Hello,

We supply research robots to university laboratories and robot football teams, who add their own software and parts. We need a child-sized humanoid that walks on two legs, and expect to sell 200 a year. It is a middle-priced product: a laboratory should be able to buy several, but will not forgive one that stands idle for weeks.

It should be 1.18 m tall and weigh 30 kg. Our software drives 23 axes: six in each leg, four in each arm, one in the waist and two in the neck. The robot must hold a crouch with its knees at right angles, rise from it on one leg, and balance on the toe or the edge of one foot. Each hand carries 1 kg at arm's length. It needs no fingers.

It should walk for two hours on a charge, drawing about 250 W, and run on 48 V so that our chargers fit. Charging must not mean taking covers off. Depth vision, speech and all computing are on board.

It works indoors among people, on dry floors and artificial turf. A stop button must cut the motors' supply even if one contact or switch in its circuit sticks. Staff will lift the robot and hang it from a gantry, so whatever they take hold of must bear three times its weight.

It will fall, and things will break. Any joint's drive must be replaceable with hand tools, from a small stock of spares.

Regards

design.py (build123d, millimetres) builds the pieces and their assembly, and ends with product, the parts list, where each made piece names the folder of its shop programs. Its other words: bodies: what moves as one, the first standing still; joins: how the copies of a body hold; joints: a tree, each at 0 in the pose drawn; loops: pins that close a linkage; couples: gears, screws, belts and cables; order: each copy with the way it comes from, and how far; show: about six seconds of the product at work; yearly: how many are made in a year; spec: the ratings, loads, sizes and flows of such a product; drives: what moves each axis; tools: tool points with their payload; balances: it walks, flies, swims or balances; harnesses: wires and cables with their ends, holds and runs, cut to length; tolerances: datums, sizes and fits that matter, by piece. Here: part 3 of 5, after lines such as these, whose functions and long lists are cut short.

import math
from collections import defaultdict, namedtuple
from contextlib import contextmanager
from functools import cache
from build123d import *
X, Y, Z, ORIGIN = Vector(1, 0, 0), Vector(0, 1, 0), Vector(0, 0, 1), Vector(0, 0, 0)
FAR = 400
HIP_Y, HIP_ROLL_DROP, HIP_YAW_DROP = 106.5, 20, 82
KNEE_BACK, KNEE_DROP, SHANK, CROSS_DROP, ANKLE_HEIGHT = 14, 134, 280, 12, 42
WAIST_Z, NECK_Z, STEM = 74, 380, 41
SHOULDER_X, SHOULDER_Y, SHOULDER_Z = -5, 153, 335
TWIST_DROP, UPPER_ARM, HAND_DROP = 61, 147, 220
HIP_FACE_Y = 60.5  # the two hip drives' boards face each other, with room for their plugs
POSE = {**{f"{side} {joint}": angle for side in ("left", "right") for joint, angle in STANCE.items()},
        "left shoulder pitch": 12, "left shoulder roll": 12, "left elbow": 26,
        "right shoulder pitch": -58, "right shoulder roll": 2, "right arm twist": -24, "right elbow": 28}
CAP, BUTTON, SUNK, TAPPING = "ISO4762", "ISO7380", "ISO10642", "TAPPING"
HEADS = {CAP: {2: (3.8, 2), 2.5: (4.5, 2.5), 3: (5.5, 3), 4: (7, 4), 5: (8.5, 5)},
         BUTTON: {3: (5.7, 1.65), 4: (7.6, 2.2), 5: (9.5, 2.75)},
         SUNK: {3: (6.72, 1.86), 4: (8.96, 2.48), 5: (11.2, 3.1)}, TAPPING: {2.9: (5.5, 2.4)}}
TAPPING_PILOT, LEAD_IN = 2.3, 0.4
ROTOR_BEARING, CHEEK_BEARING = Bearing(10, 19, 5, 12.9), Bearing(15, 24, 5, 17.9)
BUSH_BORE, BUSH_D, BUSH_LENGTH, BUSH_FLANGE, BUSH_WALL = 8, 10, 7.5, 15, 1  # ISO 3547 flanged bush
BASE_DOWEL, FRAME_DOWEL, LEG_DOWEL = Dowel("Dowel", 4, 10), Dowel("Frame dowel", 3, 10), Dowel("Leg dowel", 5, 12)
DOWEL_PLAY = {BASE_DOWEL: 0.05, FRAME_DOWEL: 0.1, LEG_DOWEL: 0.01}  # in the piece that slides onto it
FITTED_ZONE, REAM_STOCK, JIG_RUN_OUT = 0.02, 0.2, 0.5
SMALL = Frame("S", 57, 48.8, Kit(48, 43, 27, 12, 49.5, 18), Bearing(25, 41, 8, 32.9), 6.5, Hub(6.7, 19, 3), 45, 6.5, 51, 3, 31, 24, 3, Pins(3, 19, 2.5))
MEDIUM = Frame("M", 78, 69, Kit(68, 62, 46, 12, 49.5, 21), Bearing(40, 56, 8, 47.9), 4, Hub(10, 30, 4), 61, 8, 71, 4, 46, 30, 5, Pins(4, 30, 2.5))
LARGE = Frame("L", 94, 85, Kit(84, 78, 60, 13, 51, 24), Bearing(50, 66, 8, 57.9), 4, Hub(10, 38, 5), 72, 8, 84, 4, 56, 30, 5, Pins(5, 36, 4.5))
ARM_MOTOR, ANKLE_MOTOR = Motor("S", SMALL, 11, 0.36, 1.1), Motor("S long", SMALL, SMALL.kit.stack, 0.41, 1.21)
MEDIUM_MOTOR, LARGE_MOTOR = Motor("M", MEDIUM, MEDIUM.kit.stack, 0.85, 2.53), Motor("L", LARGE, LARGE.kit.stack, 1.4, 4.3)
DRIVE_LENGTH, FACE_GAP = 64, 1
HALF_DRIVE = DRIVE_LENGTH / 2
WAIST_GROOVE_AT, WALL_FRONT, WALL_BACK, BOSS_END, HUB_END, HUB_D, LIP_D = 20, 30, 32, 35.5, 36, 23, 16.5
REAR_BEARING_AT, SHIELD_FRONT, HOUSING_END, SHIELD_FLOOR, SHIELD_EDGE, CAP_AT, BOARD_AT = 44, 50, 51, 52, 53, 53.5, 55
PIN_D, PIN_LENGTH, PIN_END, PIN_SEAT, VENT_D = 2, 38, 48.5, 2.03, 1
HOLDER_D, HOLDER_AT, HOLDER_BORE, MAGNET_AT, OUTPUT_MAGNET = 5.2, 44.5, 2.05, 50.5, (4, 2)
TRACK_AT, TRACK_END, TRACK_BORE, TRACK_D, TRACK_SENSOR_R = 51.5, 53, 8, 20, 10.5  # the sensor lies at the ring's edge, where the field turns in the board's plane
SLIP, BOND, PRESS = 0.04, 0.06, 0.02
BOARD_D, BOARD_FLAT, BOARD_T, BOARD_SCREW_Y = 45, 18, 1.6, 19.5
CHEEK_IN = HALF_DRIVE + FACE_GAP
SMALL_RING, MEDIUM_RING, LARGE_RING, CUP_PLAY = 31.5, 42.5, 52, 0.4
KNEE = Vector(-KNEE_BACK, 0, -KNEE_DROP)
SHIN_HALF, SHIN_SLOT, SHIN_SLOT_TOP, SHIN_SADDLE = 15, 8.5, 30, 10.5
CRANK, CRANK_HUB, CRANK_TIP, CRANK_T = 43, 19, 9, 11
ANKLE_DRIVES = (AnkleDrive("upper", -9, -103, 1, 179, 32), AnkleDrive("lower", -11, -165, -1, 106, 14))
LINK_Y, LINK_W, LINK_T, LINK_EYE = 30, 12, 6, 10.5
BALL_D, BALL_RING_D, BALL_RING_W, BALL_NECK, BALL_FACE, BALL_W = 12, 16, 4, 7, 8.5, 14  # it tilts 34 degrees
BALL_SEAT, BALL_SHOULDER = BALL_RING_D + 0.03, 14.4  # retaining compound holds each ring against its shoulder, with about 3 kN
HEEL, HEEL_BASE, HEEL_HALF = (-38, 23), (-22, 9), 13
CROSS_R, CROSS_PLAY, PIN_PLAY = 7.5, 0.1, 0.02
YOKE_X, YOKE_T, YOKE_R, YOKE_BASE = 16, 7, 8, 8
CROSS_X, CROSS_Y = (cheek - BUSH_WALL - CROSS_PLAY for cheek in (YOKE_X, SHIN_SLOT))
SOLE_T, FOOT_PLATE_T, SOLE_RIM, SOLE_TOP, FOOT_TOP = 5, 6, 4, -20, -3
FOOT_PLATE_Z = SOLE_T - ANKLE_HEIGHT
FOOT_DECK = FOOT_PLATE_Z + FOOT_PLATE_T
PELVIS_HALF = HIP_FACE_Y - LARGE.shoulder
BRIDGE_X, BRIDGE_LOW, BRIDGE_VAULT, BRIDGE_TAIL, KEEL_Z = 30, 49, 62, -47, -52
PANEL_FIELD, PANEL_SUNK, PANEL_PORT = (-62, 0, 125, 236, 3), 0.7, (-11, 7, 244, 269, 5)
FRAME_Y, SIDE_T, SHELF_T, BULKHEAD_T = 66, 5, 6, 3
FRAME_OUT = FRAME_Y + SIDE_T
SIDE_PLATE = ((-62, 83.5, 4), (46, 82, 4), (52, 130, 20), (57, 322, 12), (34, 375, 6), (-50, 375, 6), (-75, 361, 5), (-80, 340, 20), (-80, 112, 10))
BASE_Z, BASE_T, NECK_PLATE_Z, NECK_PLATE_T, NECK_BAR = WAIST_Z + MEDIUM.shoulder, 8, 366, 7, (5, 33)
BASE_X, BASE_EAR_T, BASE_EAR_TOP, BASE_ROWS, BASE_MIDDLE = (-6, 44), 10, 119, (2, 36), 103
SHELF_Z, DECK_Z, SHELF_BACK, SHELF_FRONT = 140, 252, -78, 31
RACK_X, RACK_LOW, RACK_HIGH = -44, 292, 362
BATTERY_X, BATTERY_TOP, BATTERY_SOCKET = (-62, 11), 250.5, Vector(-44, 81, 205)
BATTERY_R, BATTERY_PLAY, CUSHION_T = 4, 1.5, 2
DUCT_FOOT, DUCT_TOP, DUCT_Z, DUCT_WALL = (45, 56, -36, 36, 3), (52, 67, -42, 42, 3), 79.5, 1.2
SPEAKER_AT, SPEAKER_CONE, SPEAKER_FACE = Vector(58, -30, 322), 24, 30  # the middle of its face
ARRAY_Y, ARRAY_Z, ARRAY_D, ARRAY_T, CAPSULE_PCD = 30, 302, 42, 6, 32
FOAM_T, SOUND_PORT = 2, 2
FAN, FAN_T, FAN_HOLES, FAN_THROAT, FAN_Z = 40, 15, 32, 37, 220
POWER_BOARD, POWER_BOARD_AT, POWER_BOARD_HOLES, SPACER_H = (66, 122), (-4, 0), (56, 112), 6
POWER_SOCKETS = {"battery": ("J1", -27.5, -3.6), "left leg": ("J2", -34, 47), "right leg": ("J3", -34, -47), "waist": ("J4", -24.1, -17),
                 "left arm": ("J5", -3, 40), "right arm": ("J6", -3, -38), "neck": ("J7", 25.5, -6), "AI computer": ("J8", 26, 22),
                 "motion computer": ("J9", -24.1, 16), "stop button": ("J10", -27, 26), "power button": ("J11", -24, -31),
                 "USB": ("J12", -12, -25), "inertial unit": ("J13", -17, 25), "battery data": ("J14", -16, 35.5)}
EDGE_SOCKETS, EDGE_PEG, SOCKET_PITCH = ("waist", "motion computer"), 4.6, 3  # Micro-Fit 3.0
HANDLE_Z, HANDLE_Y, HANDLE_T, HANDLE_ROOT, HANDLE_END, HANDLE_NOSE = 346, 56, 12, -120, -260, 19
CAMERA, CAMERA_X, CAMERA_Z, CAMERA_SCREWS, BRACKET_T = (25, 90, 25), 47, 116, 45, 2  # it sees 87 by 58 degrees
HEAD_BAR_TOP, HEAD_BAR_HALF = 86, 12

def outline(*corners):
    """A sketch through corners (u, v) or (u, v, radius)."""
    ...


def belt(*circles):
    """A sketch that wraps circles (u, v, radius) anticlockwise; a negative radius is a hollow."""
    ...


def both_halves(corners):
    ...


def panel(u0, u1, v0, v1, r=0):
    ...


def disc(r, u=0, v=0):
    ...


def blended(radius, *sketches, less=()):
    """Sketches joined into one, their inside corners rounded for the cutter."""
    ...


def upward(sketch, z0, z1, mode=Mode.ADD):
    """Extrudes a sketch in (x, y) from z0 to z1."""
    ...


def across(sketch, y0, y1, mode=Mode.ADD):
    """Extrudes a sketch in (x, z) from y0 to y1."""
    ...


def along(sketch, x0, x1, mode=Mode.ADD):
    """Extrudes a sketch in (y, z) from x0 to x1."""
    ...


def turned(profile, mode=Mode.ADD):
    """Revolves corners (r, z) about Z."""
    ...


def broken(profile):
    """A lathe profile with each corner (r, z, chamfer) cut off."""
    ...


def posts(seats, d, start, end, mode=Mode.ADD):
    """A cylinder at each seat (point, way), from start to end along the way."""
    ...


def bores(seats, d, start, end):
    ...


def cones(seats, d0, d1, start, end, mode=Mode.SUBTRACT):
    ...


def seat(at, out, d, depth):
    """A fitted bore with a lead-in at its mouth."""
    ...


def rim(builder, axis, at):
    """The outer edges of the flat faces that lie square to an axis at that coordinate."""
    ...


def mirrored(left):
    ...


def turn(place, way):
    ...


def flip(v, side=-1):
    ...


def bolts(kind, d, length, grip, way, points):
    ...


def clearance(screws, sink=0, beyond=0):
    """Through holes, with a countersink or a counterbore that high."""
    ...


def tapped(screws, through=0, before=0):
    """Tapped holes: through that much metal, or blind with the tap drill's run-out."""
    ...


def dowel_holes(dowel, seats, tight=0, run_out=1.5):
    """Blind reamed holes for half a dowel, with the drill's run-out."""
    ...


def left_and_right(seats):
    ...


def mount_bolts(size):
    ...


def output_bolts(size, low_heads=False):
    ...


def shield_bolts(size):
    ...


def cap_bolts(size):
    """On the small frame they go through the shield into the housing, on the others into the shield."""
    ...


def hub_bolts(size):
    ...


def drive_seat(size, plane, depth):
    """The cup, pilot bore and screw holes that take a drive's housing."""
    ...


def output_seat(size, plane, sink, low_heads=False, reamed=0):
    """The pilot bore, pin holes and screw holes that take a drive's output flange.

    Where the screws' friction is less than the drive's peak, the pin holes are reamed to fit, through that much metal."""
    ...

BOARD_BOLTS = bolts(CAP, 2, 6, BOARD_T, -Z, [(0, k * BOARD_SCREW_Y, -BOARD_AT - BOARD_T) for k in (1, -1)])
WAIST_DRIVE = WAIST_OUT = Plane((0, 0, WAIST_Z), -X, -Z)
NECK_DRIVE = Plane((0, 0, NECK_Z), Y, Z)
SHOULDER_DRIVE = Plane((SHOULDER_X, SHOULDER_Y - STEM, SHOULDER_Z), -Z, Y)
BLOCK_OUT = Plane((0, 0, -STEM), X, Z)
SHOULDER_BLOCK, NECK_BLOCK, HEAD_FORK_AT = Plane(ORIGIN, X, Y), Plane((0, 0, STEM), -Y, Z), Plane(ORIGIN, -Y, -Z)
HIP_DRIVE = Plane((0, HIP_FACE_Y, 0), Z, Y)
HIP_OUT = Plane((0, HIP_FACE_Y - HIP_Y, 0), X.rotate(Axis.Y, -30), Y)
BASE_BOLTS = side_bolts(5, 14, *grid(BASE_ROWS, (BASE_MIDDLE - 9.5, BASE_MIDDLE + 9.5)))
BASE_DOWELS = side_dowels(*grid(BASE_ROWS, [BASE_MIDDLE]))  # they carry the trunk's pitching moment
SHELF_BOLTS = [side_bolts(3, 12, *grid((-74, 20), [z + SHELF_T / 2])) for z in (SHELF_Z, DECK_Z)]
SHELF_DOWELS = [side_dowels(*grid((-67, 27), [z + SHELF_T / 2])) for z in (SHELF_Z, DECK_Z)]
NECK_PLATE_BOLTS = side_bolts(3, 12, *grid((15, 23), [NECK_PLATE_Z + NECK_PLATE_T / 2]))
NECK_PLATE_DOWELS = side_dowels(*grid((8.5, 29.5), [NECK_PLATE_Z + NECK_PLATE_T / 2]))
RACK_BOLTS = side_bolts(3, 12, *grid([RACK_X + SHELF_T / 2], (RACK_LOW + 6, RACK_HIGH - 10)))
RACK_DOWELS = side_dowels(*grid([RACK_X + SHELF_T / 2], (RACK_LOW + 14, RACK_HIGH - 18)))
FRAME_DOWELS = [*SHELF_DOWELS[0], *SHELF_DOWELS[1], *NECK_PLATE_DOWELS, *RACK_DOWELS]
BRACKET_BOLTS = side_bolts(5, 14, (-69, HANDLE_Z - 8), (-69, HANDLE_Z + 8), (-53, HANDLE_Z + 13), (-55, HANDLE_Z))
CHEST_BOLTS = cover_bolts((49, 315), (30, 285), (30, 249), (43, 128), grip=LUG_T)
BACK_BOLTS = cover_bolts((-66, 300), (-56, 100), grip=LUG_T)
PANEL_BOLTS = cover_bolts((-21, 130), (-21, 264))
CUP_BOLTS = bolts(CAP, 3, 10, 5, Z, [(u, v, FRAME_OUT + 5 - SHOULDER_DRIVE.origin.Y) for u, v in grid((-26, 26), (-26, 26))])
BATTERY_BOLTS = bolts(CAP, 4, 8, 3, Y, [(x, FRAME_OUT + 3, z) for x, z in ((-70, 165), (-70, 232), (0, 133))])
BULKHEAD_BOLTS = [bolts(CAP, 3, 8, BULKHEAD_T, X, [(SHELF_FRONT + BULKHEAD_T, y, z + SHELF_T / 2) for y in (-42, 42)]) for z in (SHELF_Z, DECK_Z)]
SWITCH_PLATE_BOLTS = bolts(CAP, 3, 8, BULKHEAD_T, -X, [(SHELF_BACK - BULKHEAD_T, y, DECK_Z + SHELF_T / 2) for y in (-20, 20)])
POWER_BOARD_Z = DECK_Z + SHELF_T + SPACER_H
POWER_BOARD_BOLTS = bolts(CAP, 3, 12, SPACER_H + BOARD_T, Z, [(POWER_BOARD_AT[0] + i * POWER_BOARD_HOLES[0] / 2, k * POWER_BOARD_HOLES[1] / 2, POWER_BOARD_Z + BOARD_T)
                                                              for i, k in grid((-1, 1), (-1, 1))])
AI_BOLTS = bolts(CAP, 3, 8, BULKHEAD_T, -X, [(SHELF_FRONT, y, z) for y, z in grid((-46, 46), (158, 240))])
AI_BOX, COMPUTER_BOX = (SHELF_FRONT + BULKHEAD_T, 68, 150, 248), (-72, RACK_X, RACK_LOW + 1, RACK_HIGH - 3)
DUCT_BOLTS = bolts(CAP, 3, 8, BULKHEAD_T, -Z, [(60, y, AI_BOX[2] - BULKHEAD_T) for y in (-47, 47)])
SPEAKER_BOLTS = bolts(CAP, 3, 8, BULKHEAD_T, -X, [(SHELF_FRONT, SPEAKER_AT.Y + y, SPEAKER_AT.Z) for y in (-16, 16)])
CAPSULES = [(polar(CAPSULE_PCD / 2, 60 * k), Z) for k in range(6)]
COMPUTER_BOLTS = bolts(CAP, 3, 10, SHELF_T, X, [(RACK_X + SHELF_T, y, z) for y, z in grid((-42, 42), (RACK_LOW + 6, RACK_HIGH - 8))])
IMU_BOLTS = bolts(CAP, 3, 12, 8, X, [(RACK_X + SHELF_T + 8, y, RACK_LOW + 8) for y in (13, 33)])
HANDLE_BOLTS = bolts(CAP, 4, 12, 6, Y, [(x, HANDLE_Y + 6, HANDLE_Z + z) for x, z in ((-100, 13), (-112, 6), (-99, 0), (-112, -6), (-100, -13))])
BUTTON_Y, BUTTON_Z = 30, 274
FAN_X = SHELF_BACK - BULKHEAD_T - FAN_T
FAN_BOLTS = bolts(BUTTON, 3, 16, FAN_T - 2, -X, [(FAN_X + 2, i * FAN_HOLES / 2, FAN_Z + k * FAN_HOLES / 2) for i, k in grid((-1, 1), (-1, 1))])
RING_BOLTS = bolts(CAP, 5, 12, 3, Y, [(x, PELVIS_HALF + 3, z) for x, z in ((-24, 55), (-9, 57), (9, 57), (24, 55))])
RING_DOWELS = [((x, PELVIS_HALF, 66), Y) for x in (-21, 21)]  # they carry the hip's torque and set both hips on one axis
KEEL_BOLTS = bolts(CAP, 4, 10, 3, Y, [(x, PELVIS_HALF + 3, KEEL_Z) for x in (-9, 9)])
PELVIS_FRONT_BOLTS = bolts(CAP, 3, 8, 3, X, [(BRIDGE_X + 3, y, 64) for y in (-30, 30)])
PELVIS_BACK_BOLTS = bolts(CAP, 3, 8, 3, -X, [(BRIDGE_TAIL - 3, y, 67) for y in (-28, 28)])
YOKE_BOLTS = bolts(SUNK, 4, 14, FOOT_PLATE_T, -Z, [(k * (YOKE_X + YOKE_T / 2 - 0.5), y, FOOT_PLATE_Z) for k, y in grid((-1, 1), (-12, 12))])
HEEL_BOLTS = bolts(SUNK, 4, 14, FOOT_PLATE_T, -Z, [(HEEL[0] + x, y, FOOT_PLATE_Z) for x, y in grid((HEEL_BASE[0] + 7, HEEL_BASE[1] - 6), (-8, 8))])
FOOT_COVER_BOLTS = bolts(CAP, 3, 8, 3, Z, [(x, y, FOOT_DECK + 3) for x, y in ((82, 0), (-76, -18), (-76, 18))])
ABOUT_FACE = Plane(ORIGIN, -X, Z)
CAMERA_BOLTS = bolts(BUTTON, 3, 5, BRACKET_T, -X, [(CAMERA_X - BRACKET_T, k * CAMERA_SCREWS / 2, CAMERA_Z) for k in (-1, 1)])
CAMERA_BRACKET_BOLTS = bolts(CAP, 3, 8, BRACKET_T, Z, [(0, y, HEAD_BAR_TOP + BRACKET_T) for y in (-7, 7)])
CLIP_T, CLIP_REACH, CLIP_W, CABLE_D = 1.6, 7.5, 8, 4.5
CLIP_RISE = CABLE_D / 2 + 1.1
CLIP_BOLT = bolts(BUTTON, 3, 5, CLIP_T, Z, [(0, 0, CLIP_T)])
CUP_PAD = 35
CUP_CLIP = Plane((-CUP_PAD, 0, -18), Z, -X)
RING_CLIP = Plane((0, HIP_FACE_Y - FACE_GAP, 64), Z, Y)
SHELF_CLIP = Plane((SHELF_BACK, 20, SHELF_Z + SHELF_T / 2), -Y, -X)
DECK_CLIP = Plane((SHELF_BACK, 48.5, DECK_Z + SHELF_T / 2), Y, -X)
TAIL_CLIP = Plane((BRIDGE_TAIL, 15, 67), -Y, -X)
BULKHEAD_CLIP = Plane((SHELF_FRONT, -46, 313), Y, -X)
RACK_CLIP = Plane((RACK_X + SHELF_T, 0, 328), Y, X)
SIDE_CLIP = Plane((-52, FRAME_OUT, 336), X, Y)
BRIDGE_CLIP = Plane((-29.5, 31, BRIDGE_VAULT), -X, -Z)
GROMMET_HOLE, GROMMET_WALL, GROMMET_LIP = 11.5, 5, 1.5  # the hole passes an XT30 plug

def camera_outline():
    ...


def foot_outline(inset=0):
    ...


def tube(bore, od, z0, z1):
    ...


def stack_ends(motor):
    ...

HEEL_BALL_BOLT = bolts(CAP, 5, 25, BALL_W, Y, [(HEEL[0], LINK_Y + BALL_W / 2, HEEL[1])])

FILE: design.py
def ankle_link(drive):
    """From the crank's eye at the origin down to the heel's, bowed forward round the drives."""
    length, bow = drive.link, drive.bow
    with BuildLine() as spine:
        ThreePointArc((0, 0), (bow, -length / 2), (0, -length))
    arc = spine.edge()
    with BuildSketch() as bar:
        SlotArc(arc, LINK_W)
    with BuildSketch() as flute:
        SlotArc(arc.trim(20 / arc.length, 1 - 20 / arc.length), 4.5)
    with BuildPart() as link:
        across(blended(6, bar.sketch, disc(LINK_EYE), disc(LINK_EYE, 0, -length)), -LINK_T / 2, LINK_T / 2)
        for side in (1, -1):
            across(flute.sketch, side * (LINK_T / 2 - 0.8), side * LINK_T, Mode.SUBTRACT)
        for z in (0, -length):
            bores([((0, 0, z), Y)], BALL_SEAT, -BALL_RING_W / 2, LINK_T)
            bores([((0, 0, z), Y)], BALL_SHOULDER, -LINK_T, 0)
        bores([(((arc @ t).X, 0, (arc @ t).Y), Y) for t in (1 / 3, 2 / 3)], 2.4, -LINK_T, LINK_T)
    return link.part


def make_long_link():
    return ankle_link(ANKLE_DRIVES[0])


def make_short_link():
    return ankle_link(ANKLE_DRIVES[1])


def make_ankle_cross():
    upright, beam = panel(-CROSS_R, CROSS_R, -CROSS_DROP - 3, CROSS_R, CROSS_R - 0.5), panel(-CROSS_X, CROSS_X, -CROSS_DROP - CROSS_R, CROSS_R - CROSS_DROP, 1)
    with BuildPart() as cross:
        across(blended(3.2, upright, beam), -CROSS_Y, CROSS_Y)
        along(both_halves([(4, -CROSS_DROP - CROSS_R), (CROSS_Y, -CROSS_DROP), (CROSS_Y, 10)]), -FAR, FAR, Mode.INTERSECT)
        seat((0, CROSS_Y, 0), Y, BUSH_BORE, 2 * CROSS_Y)
        seat((CROSS_X, 0, -CROSS_DROP), X, BUSH_BORE, 2 * CROSS_X)
    return cross.part


PITCH_PIN, ROLL_PIN = 2 * SHIN_HALF + 0.6, 2 * (YOKE_X + YOKE_T) + 0.6


def pin_bolt(length):
    return bolts(BUTTON, 5, 8, 0, -Z, [(0, 0, -length / 2)])


def pin_profile(length):
    r = (BUSH_BORE - PIN_PLAY) / 2
    return broken([(0, -length / 2), (r, -length / 2, LEAD_IN), (r, length / 2), (6, length / 2), (6, length / 2 + 2, 0.5), (0, length / 2 + 2)])


def make_ankle_pin(length):
    with BuildPart() as pin:
        turned(pin_profile(length))
        tapped(pin_bolt(length))
    return pin.part


def make_ankle_yoke():
    floor, outside = FOOT_DECK + YOKE_BASE, YOKE_X + YOKE_T
    with BuildPart() as yoke:
        along(belt((0, 0, YOKE_R), (-18, FOOT_DECK + 1, 1), (18, FOOT_DECK + 1, 1)), -outside, outside)
        across(panel(-YOKE_X, YOKE_X, floor, FAR, 8.5), -FAR, FAR, Mode.SUBTRACT)
        bores([(ORIGIN, X)], BUSH_D, -FAR, FAR)
        tapped(YOKE_BOLTS)
    return yoke.part


def make_heel_post():
    (x, z), half = HEEL, LINK_Y - BALL_W / 2
    with BuildPart() as post:
        across(belt((x, z, 6.5), (x + HEEL_BASE[0] + 1, FOOT_DECK + 1, 1), (x + HEEL_BASE[1] - 1, FOOT_DECK + 1, 1)), -HEEL_HALF, HEEL_HALF)
        across(disc(5, x, z), -half, half)
        tapped(HEEL_BALL_BOLT.both_sides())
        tapped(HEEL_BOLTS)
    return post.part

def make_foot_plate():
    with BuildPart() as plate:
        upward(foot_outline(SOLE_RIM + 0.3), FOOT_PLATE_Z, FOOT_DECK)
        for side in (1, -1):
            upward(panel(34, 92, side * 9, side * 32, 8), FOOT_PLATE_Z, 0, Mode.SUBTRACT)
        for screws in (YOKE_BOLTS, HEEL_BOLTS):
            clearance(screws)
        tapped(FOOT_COVER_BOLTS, through=FOOT_PLATE_T)
    return plate.part


# ================================================================ pelvis
def make_pelvis_bridge():
    with BuildPart() as bridge:
        upward(blended(5.2, panel(-BRIDGE_X, BRIDGE_X, -PELVIS_HALF, PELVIS_HALF), panel(BRIDGE_TAIL, 0, -35, 35, 2)), BRIDGE_LOW, WAIST_Z)
        upward(panel(-FAR, -BRIDGE_X, -FAR, FAR), 0, BRIDGE_VAULT, Mode.SUBTRACT)
        upward(panel(-60, 20.5, -38, 38, 8.5), 0, BRIDGE_VAULT, Mode.SUBTRACT)
        upward(panel(-25, 20.5, -38, 38, 8.5), 0, WAIST_Z - output_bolts(MEDIUM).grip, Mode.SUBTRACT)
        output_seat(MEDIUM, WAIST_OUT, 0)
        for screws in (RING_BOLTS.both_sides(), PELVIS_FRONT_BOLTS, PELVIS_BACK_BOLTS, *(CLIP_BOLT.at(c).both_sides() for c in (TAIL_CLIP, BRIDGE_CLIP))):
            tapped(screws)
        dowel_holes(LEG_DOWEL, left_and_right(RING_DOWELS), PRESS)
    return bridge.part


def make_hip_ring():
    profile = belt((0, 0, LARGE_RING), (24, WAIST_Z - 7, 6), (-24, WAIST_Z - 7, 6), (0, 0, LARGE_RING), (-10, KEEL_Z, 6), (10, KEEL_Z, 6))
    with BuildPart() as ring:
        across(profile, PELVIS_HALF, HIP_FACE_Y - FACE_GAP)
        drive_seat(LARGE, HIP_DRIVE, 0)
        clearance(RING_BOLTS, 10)
        bores(RING_DOWELS, LEG_DOWEL.d + DOWEL_PLAY[LEG_DOWEL], 0, LARGE.shoulder)
        clearance(KEEL_BOLTS, 10)
        tapped(CLIP_BOLT.at(RING_CLIP), through=LARGE.shoulder - FACE_GAP)
    return ring.part


def make_pelvis_keel():
    with BuildPart() as keel:
        across(panel(-13.5, 13.5, KEEL_Z - 3.6, KEEL_Z + 4), -PELVIS_HALF, PELVIS_HALF)
        tapped(KEEL_BOLTS.both_sides())
    return keel.part


# ================================================================ trunk frame
def battery_window(play):
    (back, front), low, top, r = BATTERY_X, SHELF_Z + SHELF_T - 0.5, BATTERY_TOP + play, BATTERY_R + play
    return outline((back - play, low, 2), (front + play, low, 2), (front + play, top, r), (back - play, top, r))


@cache
def make_left_side_plate():
    windows = (battery_window(BATTERY_PLAY), panel(-46, -14, 96, 122, 8), panel(22, 45, 152, 244, 8),
               outline((-62, DECK_Z + SHELF_T, 6), (-36, DECK_Z + SHELF_T, 6), (-36, 272, 6), (18, 272, 8), (18, 291, 8), (-62, 291, 8)),  # for the battery's lead and the arm's
               panel(-68, -48, 308, 330, 6), disc(SMALL.d / 2 + 0.5, SHOULDER_X, SHOULDER_Z))
    with BuildPart() as plate:
        across(outline(*SIDE_PLATE), FRAME_Y, FRAME_OUT)
        for window in windows:
            across(window, 0, FAR, Mode.SUBTRACT)
        for screws in (BASE_BOLTS, *SHELF_BOLTS, NECK_PLATE_BOLTS, RACK_BOLTS, BRACKET_BOLTS):
            clearance(screws)
        for dowel, seats in ((BASE_DOWEL, BASE_DOWELS), (FRAME_DOWEL, FRAME_DOWELS)):
            bores(seats, dowel.d + DOWEL_PLAY[dowel], 0, SIDE_T)
        for screws in (CHEST_BOLTS, BACK_BOLTS, PANEL_BOLTS, BATTERY_BOLTS, CUP_BOLTS.at(SHOULDER_DRIVE), CLIP_BOLT.at(SIDE_CLIP)):
            tapped(screws, through=SIDE_T)
    return plate.part


def make_right_side_plate():
    return mirrored(make_left_side_plate())


def make_base_plate():
    with BuildPart() as plate:
        upward(blended(8, panel(*BASE_X, -FRAME_Y, FRAME_Y), disc(MEDIUM_RING + 1)), BASE_Z, BASE_Z + BASE_T)
        upward(disc(MEDIUM_RING + 1), WAIST_Z + FACE_GAP, BASE_Z)
        drive_seat(MEDIUM, WAIST_DRIVE, DRIVE_LENGTH)
        for side in (1, -1):
            upward(panel(*BASE_X, side * (FRAME_Y - BASE_EAR_T), side * FRAME_Y), BASE_Z, BASE_EAR_TOP)
        bores(left_and_right(BASE_DOWELS), BASE_DOWEL.d - PRESS, -BASE_EAR_T, 0)
        tapped(BASE_BOLTS.both_sides(), through=BASE_EAR_T)
    return plate.part


def make_neck_plate():
    top = NECK_PLATE_Z + NECK_PLATE_T
    with BuildPart() as plate:
        upward(blended(6, panel(*NECK_BAR, -FRAME_Y, FRAME_Y), disc(SMALL_RING)), NECK_PLATE_Z, top)
        upward(disc(SMALL_RING), top, NECK_Z - FACE_GAP)
        drive_seat(SMALL, NECK_DRIVE, DRIVE_LENGTH)
        tapped(NECK_PLATE_BOLTS.both_sides())
        dowel_holes(FRAME_DOWEL, left_and_right(NECK_PLATE_DOWELS), PRESS, JIG_RUN_OUT)
    return plate.part


def make_shoulder_cup():
    foot = FRAME_OUT - SHOULDER_DRIVE.origin.Y
    with BuildPart() as cup:
        upward(belt((0, 0, SMALL_RING), (2 - CUP_PAD, 5, 2), (2 - CUP_PAD, -5, 2)), foot, -FACE_GAP)
        upward(panel(-CUP_PAD - 1, SMALL_RING + 1, -SMALL_RING - 1, SMALL_RING + 1, 6), foot, foot + CUP_BOLTS.grip)
        drive_seat(SMALL, Plane.XY, DRIVE_LENGTH)
        clearance(CUP_BOLTS)
        tapped(CLIP_BOLT.at(CUP_CLIP), through=8)
    return cup.part


def make_shelf():
    """One lies under the battery, one over it."""
    down = Plane((0, 0, SHELF_Z - DECK_Z))
    with BuildPart() as shelf:
        upward(panel(SHELF_BACK, SHELF_FRONT, -FRAME_Y, FRAME_Y, 1), SHELF_Z, SHELF_Z + SHELF_T)
        for x0, x1 in ((-65, -38), (-26, 14)):
            upward(panel(x0, x1, -57, 57, 8), 0, FAR, Mode.SUBTRACT)
        upward(panel(-72, -55, -13, 13, 4), 0, FAR, Mode.SUBTRACT)  # the waist's cable drops behind the battery
        for screws in (SHELF_BOLTS[0].both_sides(), BULKHEAD_BOLTS[0], SWITCH_PLATE_BOLTS.at(down), CLIP_BOLT.at(DECK_CLIP).both_sides().at(down)):
            tapped(screws)
        tapped(POWER_BOARD_BOLTS.at(down), through=SHELF_T)
        dowel_holes(FRAME_DOWEL, left_and_right(SHELF_DOWELS[0]), PRESS, JIG_RUN_OUT)
    return shelf.part


def make_bulkhead():
    with BuildPart() as plate:
        along(panel(-54, 54, SHELF_Z - 3, 332, 5), SHELF_FRONT, SHELF_FRONT + BULKHEAD_T)
        for z0, z1 in ((166, 232), (264, 308)):
            along(panel(-42, 42, z0, z1, 8), 0, FAR, Mode.SUBTRACT)
        for screws in (*BULKHEAD_BOLTS, AI_BOLTS, SPEAKER_BOLTS):
            clearance(screws)
        tapped(CLIP_BOLT.at(BULKHEAD_CLIP), through=BULKHEAD_T)
    return plate.part


def make_computer_rack():
    with BuildPart() as rack:
        along(panel(-FRAME_Y, FRAME_Y, RACK_LOW, RACK_HIGH, 1), RACK_X, RACK_X + SHELF_T)
        for side in (1, -1):
            along(panel(side * 5, side * 54, RACK_LOW + 16, RACK_HIGH - 16, 8), -FAR, 0, Mode.SUBTRACT)
        tapped(CLIP_BOLT.at(RACK_CLIP), through=SHELF_T)
        tapped(RACK_BOLTS.both_sides())
        dowel_holes(FRAME_DOWEL, left_and_right(RACK_DOWELS), PRESS, JIG_RUN_OUT)
        tapped(IMU_BOLTS, through=SHELF_T)
        clearance(COMPUTER_BOLTS)
    return rack.part


def make_switch_plate():
    """It carries the two buttons, and the fan on a tongue below them."""
    blank = blended(3, panel(-44, 44, DECK_Z - 3, BUTTON_Z + 14, 5), panel(-FAN / 2 - 2, FAN / 2 + 2, FAN_Z - FAN / 2 - 2, DECK_Z + 5, 4),
                    less=[panel(-12, 12, BUTTON_Z - 8, FAR, 5)])
    with BuildPart() as plate:
        along(blank, SHELF_BACK - BULKHEAD_T, SHELF_BACK)
        bores([((0, side * BUTTON_Y, BUTTON_Z), -X) for side in (1, -1)], 16.2, 0, FAR)
        bores([((0, 0, FAN_Z), -X)], FAN_THROAT, 0, FAR)
        clearance(SWITCH_PLATE_BOLTS)
        tapped(FAN_BOLTS, through=BULKHEAD_T)
    return plate.part


HANDLE_BRACKET = Plane((0, HANDLE_Y, HANDLE_Z), X, Y)


def make_handle_bracket():
    into, nose, front = Plane(HANDLE_BRACKET.location.inverse()), HANDLE_NOSE, RACK_X - 5
    with BuildPart() as bracket:
        upward(belt((HANDLE_ROOT + 1 + nose, 0, nose), (front, 3 - nose, 3), (front, nose - 3, 3)), 0, FRAME_Y - HANDLE_Y)
        tapped(BRACKET_BOLTS.at(into).both_sides(), through=FRAME_Y - HANDLE_Y)
        clearance(HANDLE_BOLTS.at(into), 5)
        bores([((-89, v, 0), Z) for v in (-12, 12)], 4.2, 0, FAR)  # for a gantry's tether
    return bracket.part


def make_camera_bracket():
    t, low, top = BRACKET_T, HEAD_BAR_TOP, CAMERA_Z + 10
    with BuildPart() as bracket:
        across(outline((-10, low), (CAMERA_X, low, 2 * t), (CAMERA_X, top), (CAMERA_X - t, top), (CAMERA_X - t, low + t, t), (-10, low + t)), -30, 30)
        clearance(CAMERA_BOLTS)
        clearance(CAMERA_BRACKET_BOLTS)
    return bracket.part


def make_power_board():
    with BuildPart() as board:
        upward(panel(-POWER_BOARD[0] / 2, POWER_BOARD[0] / 2, -POWER_BOARD[1] / 2, POWER_BOARD[1] / 2), 0, BOARD_T)
        with GridLocations(*POWER_BOARD_HOLES, 2, 2):
            Cylinder(1.6, 10, mode=Mode.SUBTRACT)
        bores([((EDGE_PEG - POWER_BOARD[0] / 2, POWER_SOCKETS[name][2] + SOCKET_PITCH / 2, 0), Z) for name in EDGE_SOCKETS], 3, 0, BOARD_T)
    return board.part


# ================================================================ bought parts
def make_screw(kind, d, length):
    head, high = HEADS[kind][d]
    shank = [(0, -length), (d / 2 - 0.12 * d, -length), (d / 2, 0.12 * d - length)]
    top = {CAP: [(d / 2, 0), (head / 2, 0), (head / 2, 0.9 * high), (head / 2 - 0.1 * high, high), (0, high)],
           SUNK: [(d / 2, -high), (head / 2, 0), (0, 0)]}.get(kind, [(d / 2, 0), (head / 2, 0), (head / 2, 0.2 * high), (0.4 * head, 0.65 * high), (0.25 * head, high), (0, high)])
    crown = top[-1][1]
    with BuildPart() as screw:
        turned(shank + top)
        with BuildSketch(Plane.XY.offset(crown)):
            RegularPolygon((0.4 if kind == CAP else 0.31) * d, 6, major_radius=False)
        extrude(amount=-0.55 * high, mode=Mode.SUBTRACT)
    return screw.part


def make_cable_clip():
    with BuildPart() as clip:
        across(panel(-4, CLIP_REACH, 0, CLIP_T), -CLIP_W / 2, CLIP_W / 2)
        across(panel(CLIP_REACH - CLIP_RISE, CLIP_REACH + CLIP_RISE, 0, 2 * CLIP_RISE, 3), -CLIP_W / 2, CLIP_W / 2)
        across(disc(CABLE_D / 2, CLIP_REACH, CLIP_RISE), -CLIP_W, CLIP_W, Mode.SUBTRACT)
        clearance(CLIP_BOLT)
    return clip.part


def make_cable_grommet():
    bore, waist, lip, wall = CABLE_D / 2, GROMMET_HOLE / 2, GROMMET_LIP, GROMMET_WALL
    with BuildPart() as grommet:
        turned([(bore, lip), (waist + lip, lip, 1), (waist + lip, 0), (waist, 0), (waist, -wall), (waist + 1, -wall), (waist - 0.5, -wall - lip), (bore, -wall - lip)])
    return grommet.part


def make_link_ball():
    with BuildPart() as ball:
        Sphere(BALL_D / 2)
        cones([(ORIGIN, Z), (ORIGIN, -Z)], BALL_NECK - 0.5, BALL_FACE, BALL_W / 2 - 3, BALL_W / 2, Mode.ADD)
        Cylinder(2.55, BALL_W, mode=Mode.SUBTRACT)
    return ball.part


def make_link_ball_ring():
    with BuildPart() as ring:
        Cylinder(BALL_RING_D / 2, BALL_RING_W)
        Sphere(BALL_D / 2 + 0.03, mode=Mode.SUBTRACT)
    return ring.part


def make_ankle_bush():
    bore, r, end = BUSH_BORE / 2, BUSH_D / 2 + PRESS, BUSH_LENGTH - BUSH_WALL
    with BuildPart() as bush:
        turned(broken([(bore, -BUSH_WALL, LEAD_IN), (BUSH_FLANGE / 2, -BUSH_WALL), (BUSH_FLANGE / 2, 0), (r, 0), (r, end, 0.5), (bore, end, 0.3)]))
    return bush.part


def make_dowel(dowel):
    r, lead = dowel.d / 2, dowel.d / 10
    with BuildPart() as pin:
        turned(broken([(0, 0), (r, 0, lead), (r, dowel.length, lead), (0, dowel.length)]))
    return pin.part


def make_fan():
    with BuildPart() as fan:
        along(panel(-FAN / 2, FAN / 2, FAN_Z - FAN / 2, FAN_Z + FAN / 2, 3), FAN_X, FAN_X + FAN_T)
        with BuildSketch(Plane((FAN_X, 0, FAN_Z), Y, X)):
            Circle(FAN_THROAT / 2)
            Circle(10, mode=Mode.SUBTRACT)
            with PolarLocations(14, 7):
                Rectangle(14, 1.5, rotation=25, mode=Mode.SUBTRACT)
        extrude(amount=FAN_T, mode=Mode.SUBTRACT)
        clearance(FAN_BOLTS, 5)
    return fan.part


def make_battery():
    """An aluminium end plate with three ears holds it. Behind the left side panel, one nose has its sockets and one its charging socket and gauge."""
    low, (x, y, z), face = SHELF_Z + SHELF_T, BATTERY_SOCKET, FRAME_OUT + BATTERY_BOLTS.grip
    with BuildPart() as pack:
        across(panel(*BATTERY_X, low, BATTERY_TOP, BATTERY_R), -FRAME_OUT - 5, face)
        chamfer(rim(pack, Axis.Y, -FRAME_OUT - 5), 2)
        for (at, _), inward in zip(BATTERY_BOLTS.seats, (X, X, Z)):
            root = at + inward * 24
            across(belt((at.X, at.Z, 5), (root.X, root.Z, 10)), FRAME_OUT, face)
        across(panel(x - 12, x + 24, z - 24, z, 2), FRAME_OUT, y + 7)
        across(panel(PANEL_PORT[0], PANEL_PORT[1], BATTERY_TOP - 20, PANEL_PORT[3] - 3, 4), FRAME_OUT, CHARGE_PORT[1].Y)
        bores([(CHARGE_PORT[1] + Vector(u, 0, 9), Y) for u in (-4.5, -1.5, 1.5, 4.5)], 2, -0.5, 0)
        clearance(BATTERY_BOLTS)
        ports(BATTERY_PORT, BATTERY_DATA_PORT, CHARGE_PORT, row=X)
        # the female half of the XT60: an insulating nose, keyed by two bevels, with the live contacts sunk in it
        nose = outline((x - 6.7, y - 3), (x + 4.7, y - 3), (x + 6.7, y - 1), (x + 6.7, y + 1), (x + 4.7, y + 3), (x - 6.7, y + 3))
        upward(nose, z - PORT_SIZES["XT60"][2], z - 0.5)
        bores([(BATTERY_SOCKET + X * k * 3.6, Z) for k in (1, -1)], 3.6, -8, 0)
    return pack.part


def make_battery_cushion():
    """A rubber strip in the right side plate's window. The battery's far end squeezes it by a quarter."""
    with BuildPart() as strip:
        across(battery_window(BATTERY_PLAY), -FRAME_OUT, -FRAME_Y)
        across(battery_window(BATTERY_PLAY - CUSHION_T), -FAR, 0, Mode.SUBTRACT)
        split(bisect_by=Plane.XY.offset(SHELF_Z + SHELF_T + 4))
    return strip.part


def unit_thread_end(screws):
    return max(screws.grip + 6, screws.length + 1)


def unit_threads(screws):
    bores(screws.seats, screws.d, -unit_thread_end(screws), -screws.grip)


def cooler(x0, x1, z, d):
    """A fan's well and hub in a computer's finned face, from x0 to x1."""
    along(disc(d / 2, 0, z), x0, x1, Mode.SUBTRACT)
    along(disc(d / 5, 0, z), x0, x1)
    for y in range(int(d / 2) + 4, 48, 6):
        for side in (1, -1):
            along(panel(side * y, side * (y + 3), 0, FAR), x0, x1, Mode.SUBTRACT)


# Sockets of the bought units: plug, middle of the mouth, way out. Their rows run along Y, the battery's along X.
PORT_SIZES = {"USB-C": (9, 3.4, 7), "JST GH 4": (6.6, 4.6, 3.5), "JST SH 4": (5.4, 3.2, 3.5), "JST PH 2": (6.2, 4.9, 5), "Micro-Fit 2x1": (7.3, 7.3, 6.5), "XT60": (16, 8.6, 8.5),
              "RJ45": (12, 10.5, 14), "USB-A": (12.5, 5.2, 9), "charging": (8.2, 8.2, 12)}
AI_PORTS = {name: (plug, Vector(44, y, AI_BOX[3]), Z) for name, plug, y in (
    ("camera", "USB-C", -36), ("speaker", "JST PH 2", -21), ("Ethernet", "JST GH 4", -6), ("power", "Micro-Fit 2x1", 16), ("microphones", "JST SH 4", 32))}
COMPUTER_PORTS = {"power": ("Micro-Fit 2x1", Vector(-56, 16, COMPUTER_BOX[2]), -Z), "USB": ("JST SH 4", Vector(RACK_X, -34, 313), X),
                  "Ethernet": ("JST GH 4", Vector(RACK_X, -20, 313), X), "fan": ("JST PH 2", Vector(-66, 2, COMPUTER_BOX[2]), -Z)}
ARRAY_PORT = ("JST SH 4", Vector(0, 0, -FOAM_T - ARRAY_T), -Z)
SERVICE_PORTS = [(plug, Vector(COMPUTER_BOX[0], y, 306), -X) for plug, y in (("RJ45", -41), ("USB-A", 41))]
BATTERY_PORT, BATTERY_DATA_PORT, CHARGE_PORT = ("XT60", BATTERY_SOCKET, Z), ("JST GH 4", BATTERY_SOCKET + X * 17, Z), ("charging", Vector(-2, 97, 252), Y)


def ports(*sockets, row=Y):
    for plug, at, out in sockets:
        width, height, depth = PORT_SIZES[plug]
        extrude(Plane(at, row, out) * panel(-width / 2, width / 2, -height / 2, height / 2), amount=depth, dir=-out, mode=Mode.SUBTRACT)


def make_ai_computer():
    """Its blower draws at its foot and drives the air up through its fins."""
    x0, x1, z0, z1 = AI_BOX
    with BuildPart() as unit:
        along(panel(-52, 52, z0, z1, 1), x0, x1)
        for y in range(-36, 37, 6):
            upward(panel(DUCT_TOP[0] + 2, x1 - 2, y - 2.4, y + 2.4), z0, z1, Mode.SUBTRACT)
        unit_threads(AI_BOLTS)
        unit_threads(DUCT_BOLTS)
        ports(*AI_PORTS.values())
    return unit.part


def make_motion_computer():
    x0, x1, z0, z1 = COMPUTER_BOX
    with BuildPart() as unit:
        along(panel(-51, 51, z0, z1, 3), x0, x1)
        cooler(x0, x0 + 10, (z0 + z1) / 2, 50)
        for _, at, _ in SERVICE_PORTS:
            along(panel(at.Y - 9, at.Y + 9, at.Z - 8, at.Z + 8), x0, x0 + 10)
        unit_threads(COMPUTER_BOLTS)
        ports(*COMPUTER_PORTS.values(), *SERVICE_PORTS)
    return unit.part


def make_inertial_unit():
    with BuildPart() as unit:
        along(panel(9, 37, RACK_LOW, RACK_LOW + 16, 2), RACK_X + SHELF_T, RACK_X + SHELF_T + IMU_BOLTS.grip)
        clearance(IMU_BOLTS)
    return unit.part


def make_loudspeaker():
    x, y, z = SPEAKER_AT
    with BuildPart() as unit:
        along(panel(y - 21, y + 21, z - SPEAKER_FACE / 2, z + SPEAKER_FACE / 2, 5), SHELF_FRONT + BULKHEAD_T + 1, x)
        posts(SPEAKER_BOLTS.seats, 7, -BULKHEAD_T - 1, -BULKHEAD_T)
        along(disc(SPEAKER_CONE / 2, y, z), x - 2, FAR, Mode.SUBTRACT)
        unit_threads(SPEAKER_BOLTS)
    return unit.part


def make_speaker_gasket():
    """The chest cover's collar squeezes it by a third."""
    return tube(SPEAKER_CONE, SPEAKER_FACE, 0, FOAM_T)


def make_microphone_array():
    """Each capsule listens through a hole in its face. The socket is on its back."""
    with BuildPart() as unit:
        upward(disc(ARRAY_D / 2), -FOAM_T - ARRAY_T, -FOAM_T)
        bores(CAPSULES, 1, -FOAM_T - 1, 0)
        ports(ARRAY_PORT, row=X)
    return unit.part


def make_microphone_gasket():
    """It bonds the array to the chest cover, and seals each capsule to its own port."""
    with BuildPart() as gasket:
        upward(disc(ARRAY_D / 2), -FOAM_T, 0)
        bores(CAPSULES, 2 * SOUND_PORT, -FOAM_T, 0)
    return gasket.part


def make_panel_button(head):
    """A 16 mm panel switch; the panel's face is z = 0."""
    with BuildPart() as button:
        turned([(0, -20), (7, -20), (7, -10), (8, -10), (8, 0), (10, 0), (10, 16), (head / 2, 17), (head / 2, head + 2, 3), (0, head + 2)])
    return button.part


def make_button_nut():
    with BuildPart() as nut:
        with BuildSketch():
            RegularPolygon(9.5, 6, major_radius=False)
            Circle(8, mode=Mode.SUBTRACT)
        extrude(amount=3)
    return nut.part


def make_spacer():
    return tube(3.2, 6, 0, SPACER_H)


CAMERA_PORT = ("USB-C", Vector(CAMERA_X, -37, CAMERA_Z), -X)


def make_depth_camera():
    depth = CAMERA[0]
    with BuildPart() as camera:
        along(camera_outline(), CAMERA_X, CAMERA_X + depth)
        bores([((CAMERA_X + depth, y, CAMERA_Z), X) for y in (-32, -12, 18, 32)], 9, -1, 0)
        unit_threads(CAMERA_BOLTS)
        ports(CAMERA_PORT)
    return camera.part


Rating = namedtuple("Rating", "motor ratio rated peak speed")
ARM, NECK, HIP = Rating(ARM_MOTOR, 36, 12, 36, 1080), Rating(ARM_MOTOR, 10, 3, 7, 720), Rating(MEDIUM_MOTOR, 36, 29, 60, 430)
# name, on, moves, offset, axis, range from the straight pose, drive (N m after 95 % gearing, degrees a second).
# There are no stops: the controller keeps each range, and keeps limb from limb, as a thigh from the hand beside it.
AXES = [("waist", "pelvis", "trunk", ORIGIN, Z, (-58, 58), HIP),
        ("neck yaw", "trunk", "neck", NECK_DRIVE.origin, Z, (-90, 90), NECK),
        ("neck pitch", "neck", "head", Z * STEM, Y, (-20, 70), NECK)]
LIMB_AXES = [("shoulder pitch", "trunk", "shoulder", (SHOULDER_X, SHOULDER_Y, SHOULDER_Z), Y, (-190, 70), ARM),
             ("shoulder roll", "shoulder", "shoulder fork", ORIGIN, X, (-10, 180), ARM),
             ("arm twist", "shoulder fork", "upper arm", -Z * TWIST_DROP, Z, (-130, 130), ARM),
             ("elbow", "upper arm", "forearm", -Z * UPPER_ARM, -Y, (0, 140), ARM),
             ("hip pitch", "pelvis", "hip", Y * HIP_Y, Y, (-118, 118), Rating(LARGE_MOTOR, 25, 30, 90, 715)),
             ("hip roll", "hip", "hip fork", -Z * HIP_ROLL_DROP, X, (-21, 88), HIP),
             ("hip yaw", "hip fork", "thigh", -Z * HIP_YAW_DROP, Z, (-58, 58), HIP),
             ("knee", "thigh", "shank", KNEE, Y, (0, 123), Rating(LARGE_MOTOR, 32, 40, 130, 670)),
             ("ankle pitch", "shank", "ankle", -Z * SHANK, Y, (-50, 20), Rating(ANKLE_MOTOR, 42, 20, 60, 1080)),
             ("ankle roll", "ankle", "foot", -Z * CROSS_DROP, X, (-25, 25), Rating(ANKLE_MOTOR, 42, 12, 36, 710))]
SIDES = ("left", "right")


def side_of(name):
    return -1 if name.startswith("right") else 1


for limb in SIDES:
    AXES += [(f"{limb} {name}", on if on in ("trunk", "pelvis") else f"{limb} {on}", f"{limb} {moves}", flip(shift, side_of(limb)),
              flip(axis, side_of(limb)) * side_of(limb), *rest) for name, on, moves, shift, axis, *rest in LIMB_AXES]
RATINGS = {axis[0]: axis[-1] for axis in AXES}

FRAMES = {"pelvis": Rot(0, 0, 180)}
for name, on, moves, shift, axis, *_ in AXES:
    FRAMES[moves] = FRAMES[on] * Location(tuple(shift), tuple(axis), POSE.get(name, 0))
FRAMES = {body: Pos(0, 0, ANKLE_HEIGHT - FRAMES["left foot"].position.Z) * frame for body, frame in FRAMES.items()}


def point(body, at, side=None):
    """A point of a left link, or its mirror image on a right one, in the product's frame."""
    return [round(v, 4) for v in (FRAMES[body] * Pos(flip(at, side or side_of(body)))).position]


def heading(body, way, side=None):
    return [round(v, 7) for v in turn(FRAMES[body], flip(way, side or side_of(body)))]


def placed(body, plane, side=None):
    return Plane(point(body, plane.origin, side), heading(body, plane.x_dir, side), heading(body, plane.z_dir, side)).location


JOINTS = [{"name": name, "type": "hinge", "on": on, "moves": moves, "at": point(moves, ORIGIN), "axis": heading(moves, axis, 1),
           "range": [limit - POSE.get(name, 0) for limit in limits]} for name, on, moves, _, axis, limits, _ in AXES]

# ================================================================ putting it together
PLACES, BODIES, SCREWS = defaultdict(list), defaultdict(list, pelvis=[]), set()
ORDER, JOINS, COUPLES, LOOPS, DRIVES = [], [], [], [], []
BENCHES, BOARDS, CLIPS, STAGES = [ORDER], {}, {}, {}


def copy_of(piece, body, place):
    PLACES[piece].append(place)
    BODIES[body].append(name := f"{piece}-{len(PLACES[piece])}")
    return name


def step(names, way=None, travel=100):
    BENCHES[-1].append({"put": names, **({"from": list(way), "travel": travel} if way and BENCHES[-1] else {})})


def stage(name):
    """Names the step just done, so that a lead can be laid or plugged after it."""
    STAGES[name] = BENCHES[-1][-1]["put"][-1]


def put(piece, body, plane=Plane.XY, way=None, travel=100, side=None):
    name = copy_of(piece, body, placed(body, plane, side))
    step([name], way and heading(body, way, side), travel)
    return name


def screw(screws, body, side=None, frame=None, sunk=0):
    piece = f"Screw {screws.kind} {'' if screws.kind == TAPPING else 'M'}{screws.d}x{screws.length}"
    SCREWS.add(piece)
    by_way = defaultdict(list)
    for at, way in screws.seats:
        out = tuple(heading(frame or body, way, side))
        by_way[out].append(copy_of(piece, body, Plane(point(frame or body, at, side), z_dir=out).location))
    for way, names in by_way.items():
        step(names, way, screws.length + sunk + 2)


@contextmanager
def aside(name, body, way, travel=100, side=None):
    """What is put together inside is built on a bench of its own, and then brought in."""
    BENCHES.append([])
    yield
    steps = BENCHES.pop()
    BENCHES[-1].append({"group": name, "steps": steps})
    step(["@" + name], heading(body, way, side), travel)


def clip(name, body, plane, side=None, bolt=CLIP_BOLT):
    piece = put("Cable clip", body, plane, plane.z_dir, 12, side)
    screw(bolt.at(plane), body, side)
    CLIPS[name] = {"by": piece, "at": point(body, plane.from_local_coords((CLIP_REACH, 0, CLIP_RISE)), side), "along": heading(body, plane.y_dir, side)}
    stage(f"{name} clip")

def drive(joint, case, plane, out, out_plane, cap="Drive cap", side=None, follows=None):
    """Builds a joint's drive, pushes it into its seat from behind and screws it down."""
    rating, side = RATINGS[joint], side or side_of(joint)
    motor, size, s, rotor = rating.motor.name, rating.motor.size, rating.motor.size.name, f"{joint} rotor"
    home, turning = placed(case, plane, side), placed(out, out_plane, side)
    FRAMES[rotor], front, back = home, tuple(turn(home, Z)), tuple(turn(home, -Z))
    gears = f"{s} {rating.ratio} to 1"

    def fit(way, *parts):
        names = [copy_of(piece, body, (turning if body == out else home) * Pos(0, 0, -depth)) for piece, body, depth in parts]
        step(names, way, 70)
        return names

    with aside(f"{joint} drive", case, -plane.z_dir, 75, side):
        housing, = fit(None, (f"Drive housing {s}", case, 0))
        with aside(f"{joint} shaft", rotor, -Z, 70, 1):
            shaft, = fit(None, (f"Rotor shaft {s}", rotor, 0))
            magnets, = fit(front, (f"Motor rotor {motor}", rotor, 0))
            front_outer, front_inner = fit(front, ("Rotor bearing outer ring", case, HUB_END), ("Rotor bearing inner ring", rotor, HUB_END))
            depth = REAR_BEARING_AT + ROTOR_BEARING.width
            _, rear_inner = fit(back, ("Rotor bearing outer ring", case, depth), ("Rotor bearing inner ring", rotor, depth))
        with aside(f"{joint} shield", rotor, -Z, 30, 1):
            shield, = fit(None, (f"End shield {s}", case, 0))
            stator, = fit(front, (f"Motor stator {motor}", case, 0))
            fit(front, ("Wave washer", case, SHIELD_FRONT))
        if size is not SMALL:
            screw(shield_bolts(size), case, 1, rotor)
        with aside(f"{joint} gears", rotor, Z, 70, 1):
            ring, sun, carrier = fit(None, (f"Reducer ring gear {gears}", case, 0), (f"Reducer sun {gears}", rotor, 0), (f"Reducer carrier {gears}", out, 0))
            with aside(f"{joint} encoder", rotor, -Z, 70, 1):
                holder, = fit(None, ("Magnet holder", out, 0))
                pin, = fit(front, ("Encoder pin", out, PIN_END))
                magnet, = fit(back, ("Output encoder magnet", out, MAGNET_AT + OUTPUT_MAGNET[1]))
        depth = size.bearing_at + size.bearing.width
        fit(front, (f"Output bearing outer ring {s}", case, depth), (f"Output bearing inner ring {s}", out, depth))
        fit(front, (f"Ring nut {s}", case, 0))
        fit(front, (f"Output flange {s}", out, 0))
        screw(hub_bolts(size).at(out_plane), out, side)
        track, = fit(back, ("Rotor encoder ring", rotor, TRACK_END))
        pad, = fit(back, ("Gap pad", case, 0))
        board = copy_of("Driver board", case, home * Plane((0, 0, -BOARD_AT), X, -Z).location)
        step([board], back, 20)
        screw(BOARD_BOLTS, case, 1, rotor)
        lid = None
        if cap:
            lid, = fit(back, (cap, case, 0))
            screw(cap_bolts(size), case, 1, rotor)
    screw(mount_bolts(size), case, 1, rotor)
    # the ring gear and its six pins are bedded in retaining compound, which fills their play
    JOINS.extend([[stator, shield, "glue"], [magnets, shaft, "glue"], [front_outer, housing, "glue"], [ring, housing, "glue"],
                  [front_inner, shaft, "press"], [rear_inner, shaft, "press"], [sun, shaft, "press"], [pin, carrier, "glue"], [holder, pin, "glue"],
                  [magnet, holder, "glue"], [track, shaft, "glue"], [pad, shield, "glue"], [stator, board, "solder"]])
    driven = next(j for j in JOINTS if j["name"] == (follows or joint))
    JOINTS.append({"name": rotor, "type": "hinge", "on": case, "moves": rotor, "at": point(rotor, (0, 0, -sum(stack_ends(rating.motor)) / 2), 1), "axis": driven["axis"]})
    COUPLES.append({"follows": rotor, "drive": driven["name"], "ratio": rating.ratio * (1 if driven["on"] == case else -1), "between": [sun, carrier], "unit": True})
    DRIVES.append({"joint": joint, "by": [stator, magnets], "rated": rating.rated, "peak": rating.peak, "speed": rating.speed, "brake": False})
    BOARDS[joint] = board
    stage(joint)
    return lid


def far_cheek(piece, body, plane, screws, trunnion, out=X):
    """Closes a fork: the cheek with its bearing goes onto the trunnion of the drive's cap."""
    way = turn(plane, out)
    with aside(f"{body} cheek", body, -way, 30):
        cheek = put(piece, body, plane)
        place = placed(body, Plane(plane.origin - way * (CHEEK_IN - 0.5), z_dir=-way))
        rings = [copy_of("Cheek bearing outer ring", body, place), copy_of("Cheek bearing inner ring", next(b for b in BODIES if trunnion in BODIES[b]), place)]
        step(rings, heading(body, way), 15)
    screw(screws.at(plane), body)
    JOINS.append([rings[0], cheek, "press"])


def within(outer, inner):
    return Plane(outer.location * inner.location)


def dowels(dowel, seats, into, body):
    for at, way in seats:
        JOINS.append([put(dowel.name, body, Plane(Vector(at) - way * dowel.length / 2, X, way), way, dowel.length), into, "press"])


def side_plate(limb):
    side = side_of(limb)
    with aside(f"{limb} side", "trunk", Y, 60, side):
        plate = put(f"{limb.title()} side plate", "trunk")
        if side < 0:
            JOINS.append([put("Battery cushion", "trunk", way=-Y, travel=10), plate, "glue"])
        put("Handle bracket", "trunk", HANDLE_BRACKET, -Y, 20, side)
        screw(BRACKET_BOLTS, "trunk", side)
    screw(BASE_BOLTS, "trunk", side)


@contextmanager
def cross_member(name, piece, seats, screws, plane=Plane.XY):
    """It is fitted out on the bench, goes into the left side plate by two dowels, and is screwed there at once."""
    with aside(name, "trunk", -Y, 140):
        dowels(FRAME_DOWEL, left_and_right(seats), put(piece, "trunk", plane), "trunk")
        yield
    screw(screws, "trunk")
    stage(name)


def build_trunk():
    base = put("Base plate", "trunk")
    dowels(BASE_DOWEL, left_and_right(BASE_DOWELS), base, "trunk")
    drive("waist", "trunk", WAIST_DRIVE, "pelvis", WAIST_OUT)
    side_plate("left")
    with cross_member("shelf", "Shelf", SHELF_DOWELS[0], SHELF_BOLTS[0]):
        pass
    with cross_member("deck", "Shelf", SHELF_DOWELS[1], SHELF_BOLTS[1], Plane.XY.offset(DECK_Z - SHELF_Z)):
        for at, _ in POWER_BOARD_BOLTS.seats:
            put("Spacer", "trunk", Plane((at.X, at.Y, DECK_Z + SHELF_T)), Z, 10)
        put("Power board", "trunk", Plane((*POWER_BOARD_AT, POWER_BOARD_Z)), Z, 20)
        screw(POWER_BOARD_BOLTS, "trunk")
    with cross_member("rack", "Computer rack", RACK_DOWELS, RACK_BOLTS):
        put("Motion computer", "trunk", way=-X)
        screw(COMPUTER_BOLTS, "trunk")
        put("Inertial unit", "trunk", way=X)
        screw(IMU_BOLTS, "trunk")
    clip("rack", "trunk", RACK_CLIP)
    with cross_member("neck base", "Neck plate", NECK_PLATE_DOWELS, NECK_PLATE_BOLTS):
        drive("neck yaw", "trunk", NECK_DRIVE, "neck", within(NECK_BLOCK, BLOCK_OUT))
    side_plate("right")
    for screws in (*SHELF_BOLTS, NECK_PLATE_BOLTS, RACK_BOLTS):
        screw(screws.other_side(), "trunk")
    for limb in SIDES:
        side = side_of(limb)
        with aside(f"{limb} cup", "trunk", Y, 60, side):
            put("Shoulder cup", "trunk", SHOULDER_DRIVE, side=side)
            drive(f"{limb} shoulder pitch", "trunk", SHOULDER_DRIVE, f"{limb} shoulder", within(SHOULDER_BLOCK, BLOCK_OUT))
            clip(f"{limb} cup", "trunk", within(SHOULDER_DRIVE, CUP_CLIP), side)
        screw(CUP_BOLTS.at(SHOULDER_DRIVE), "trunk", side)
        clip(f"{limb} side", "trunk", SIDE_CLIP, side)
    with aside("chest", "trunk", X):
        put("Bulkhead", "trunk")
        for unit, screws in (("AI computer", AI_BOLTS), ("Loudspeaker", SPEAKER_BOLTS)):
            put(unit, "trunk", way=X)
            screw(screws, "trunk")
        JOINS.append([put("Speaker gasket", "trunk", Plane(SPEAKER_AT, Y, X), X, 20), "Loudspeaker-1", "glue"])
        clip("bulkhead", "trunk", BULKHEAD_CLIP)
    for screws in BULKHEAD_BOLTS:
        screw(screws, "trunk")
    stage("chest")
    put("Air duct", "trunk", way=X)
    screw(DUCT_BOLTS, "trunk", sunk=70)
    put("Battery", "trunk", way=Y, travel=170)
    screw(BATTERY_BOLTS, "trunk")
    stage("battery")


def build_switches():
    with aside("switches", "trunk", -X):
        put("Switch plate", "trunk")
        for button, y in (("Stop button", BUTTON_Y), ("Power button", -BUTTON_Y)):
            put(button, "trunk", Plane((SHELF_BACK - BULKHEAD_T, y, BUTTON_Z), Y, -X), -X)
            put("Button nut", "trunk", Plane((SHELF_BACK, y, BUTTON_Z), Y, X), X)
        put("Fan", "trunk", way=-X)
        screw(FAN_BOLTS, "trunk")
    screw(SWITCH_PLATE_BOLTS, "trunk")
    stage("switches")


def build_pelvis():
    with aside("bridge", "pelvis", -Z):
        dowels(LEG_DOWEL, left_and_right(RING_DOWELS), put("Pelvis bridge", "pelvis"), "pelvis")
    screw(output_bolts(MEDIUM).at(WAIST_OUT), "pelvis")
    for limb in SIDES:
        side = side_of(limb)
        clip(f"{limb} bridge", "pelvis", BRIDGE_CLIP, side)
        with aside(f"{limb} hip ring", "pelvis", Y, 80, side):
            put("Hip ring", "pelvis", Plane.XY if side > 0 else ABOUT_FACE)
            # back to back without caps, the sockets of one pointing up and of the other down; each comes off the bench with its leads plugged
            drive(f"{limb} hip pitch", "pelvis", Plane(HIP_DRIVE.origin, Z * side, Y), f"{limb} hip", HIP_OUT, cap=None)
        screw(RING_BOLTS, "pelvis", side)
        clip(f"{limb} ring", "pelvis", RING_CLIP, side)
        clip(f"{limb} tail", "pelvis", TAIL_CLIP, side)
        clip(f"{limb} shelf", "trunk", SHELF_CLIP, side)
        clip(f"{limb} deck", "trunk", DECK_CLIP, side)
    put("Pelvis keel", "pelvis", way=-Z)
    screw(KEEL_BOLTS.both_sides(), "pelvis")


def ankle_bushes(seated_in, body, centre, axis, half_gap):
    """Drawn into a fork from between its cheeks, so that their flanges take the cross's thrust."""
    for out in (axis, -axis):
        JOINS.append([put("Ankle bush", body, Plane(centre + out * half_gap, z_dir=out), -out, BUSH_LENGTH), seated_in, "press"])


def ankle_pin(piece, length, body, plane, cross):
    JOINS.append([put(piece, body, plane, plane.z_dir, length + 5), cross, "glue"])  # a retaining compound that a drift can break
    screw(pin_bolt(length).at(plane), body)


def build_foot(limb):
    foot, ankle = f"{limb} foot", f"{limb} ankle"
    plate = put("Foot plate", foot)
    ankle_bushes(put("Ankle yoke", foot, way=Z), foot, ORIGIN, X, YOKE_X)
    screw(YOKE_BOLTS, foot)
    cross = put("Ankle cross", ankle, way=Y)
    ankle_pin("Ankle roll pin", ROLL_PIN, ankle, Plane((0, 0, -CROSS_DROP), Z, X), cross)
    put("Heel post", foot, way=Z)
    screw(HEEL_BOLTS, foot)
    JOINS.append([put("Sole", foot, way=-Z), plate, "glue"])
    put("Foot cover", foot, way=Z)
    screw(FOOT_COVER_BOLTS, foot)
    return cross


def crank_and_link(limb, ankle):
    heel = (FRAMES[f"{limb} shank"].inverse() * FRAMES[f"{limb} foot"] * Pos(HEEL[0], 0, HEEL[1])).position
    hub = Vector(ankle.x, 0, ankle.z)
    reach = (heel - hub).length
    arm = (heel - hub).normalized().rotate(Axis.Y, -math.degrees(math.acos((CRANK ** 2 + reach ** 2 - ankle.link ** 2) / (2 * CRANK * reach))))
    eye = hub + arm * CRANK
    up = (eye - heel).normalized()
    return Plane(hub + Y * ankle.side * HALF_DRIVE, arm, Y * ankle.side), Plane(eye + Y * ankle.side * LINK_Y, Y.cross(up), up)
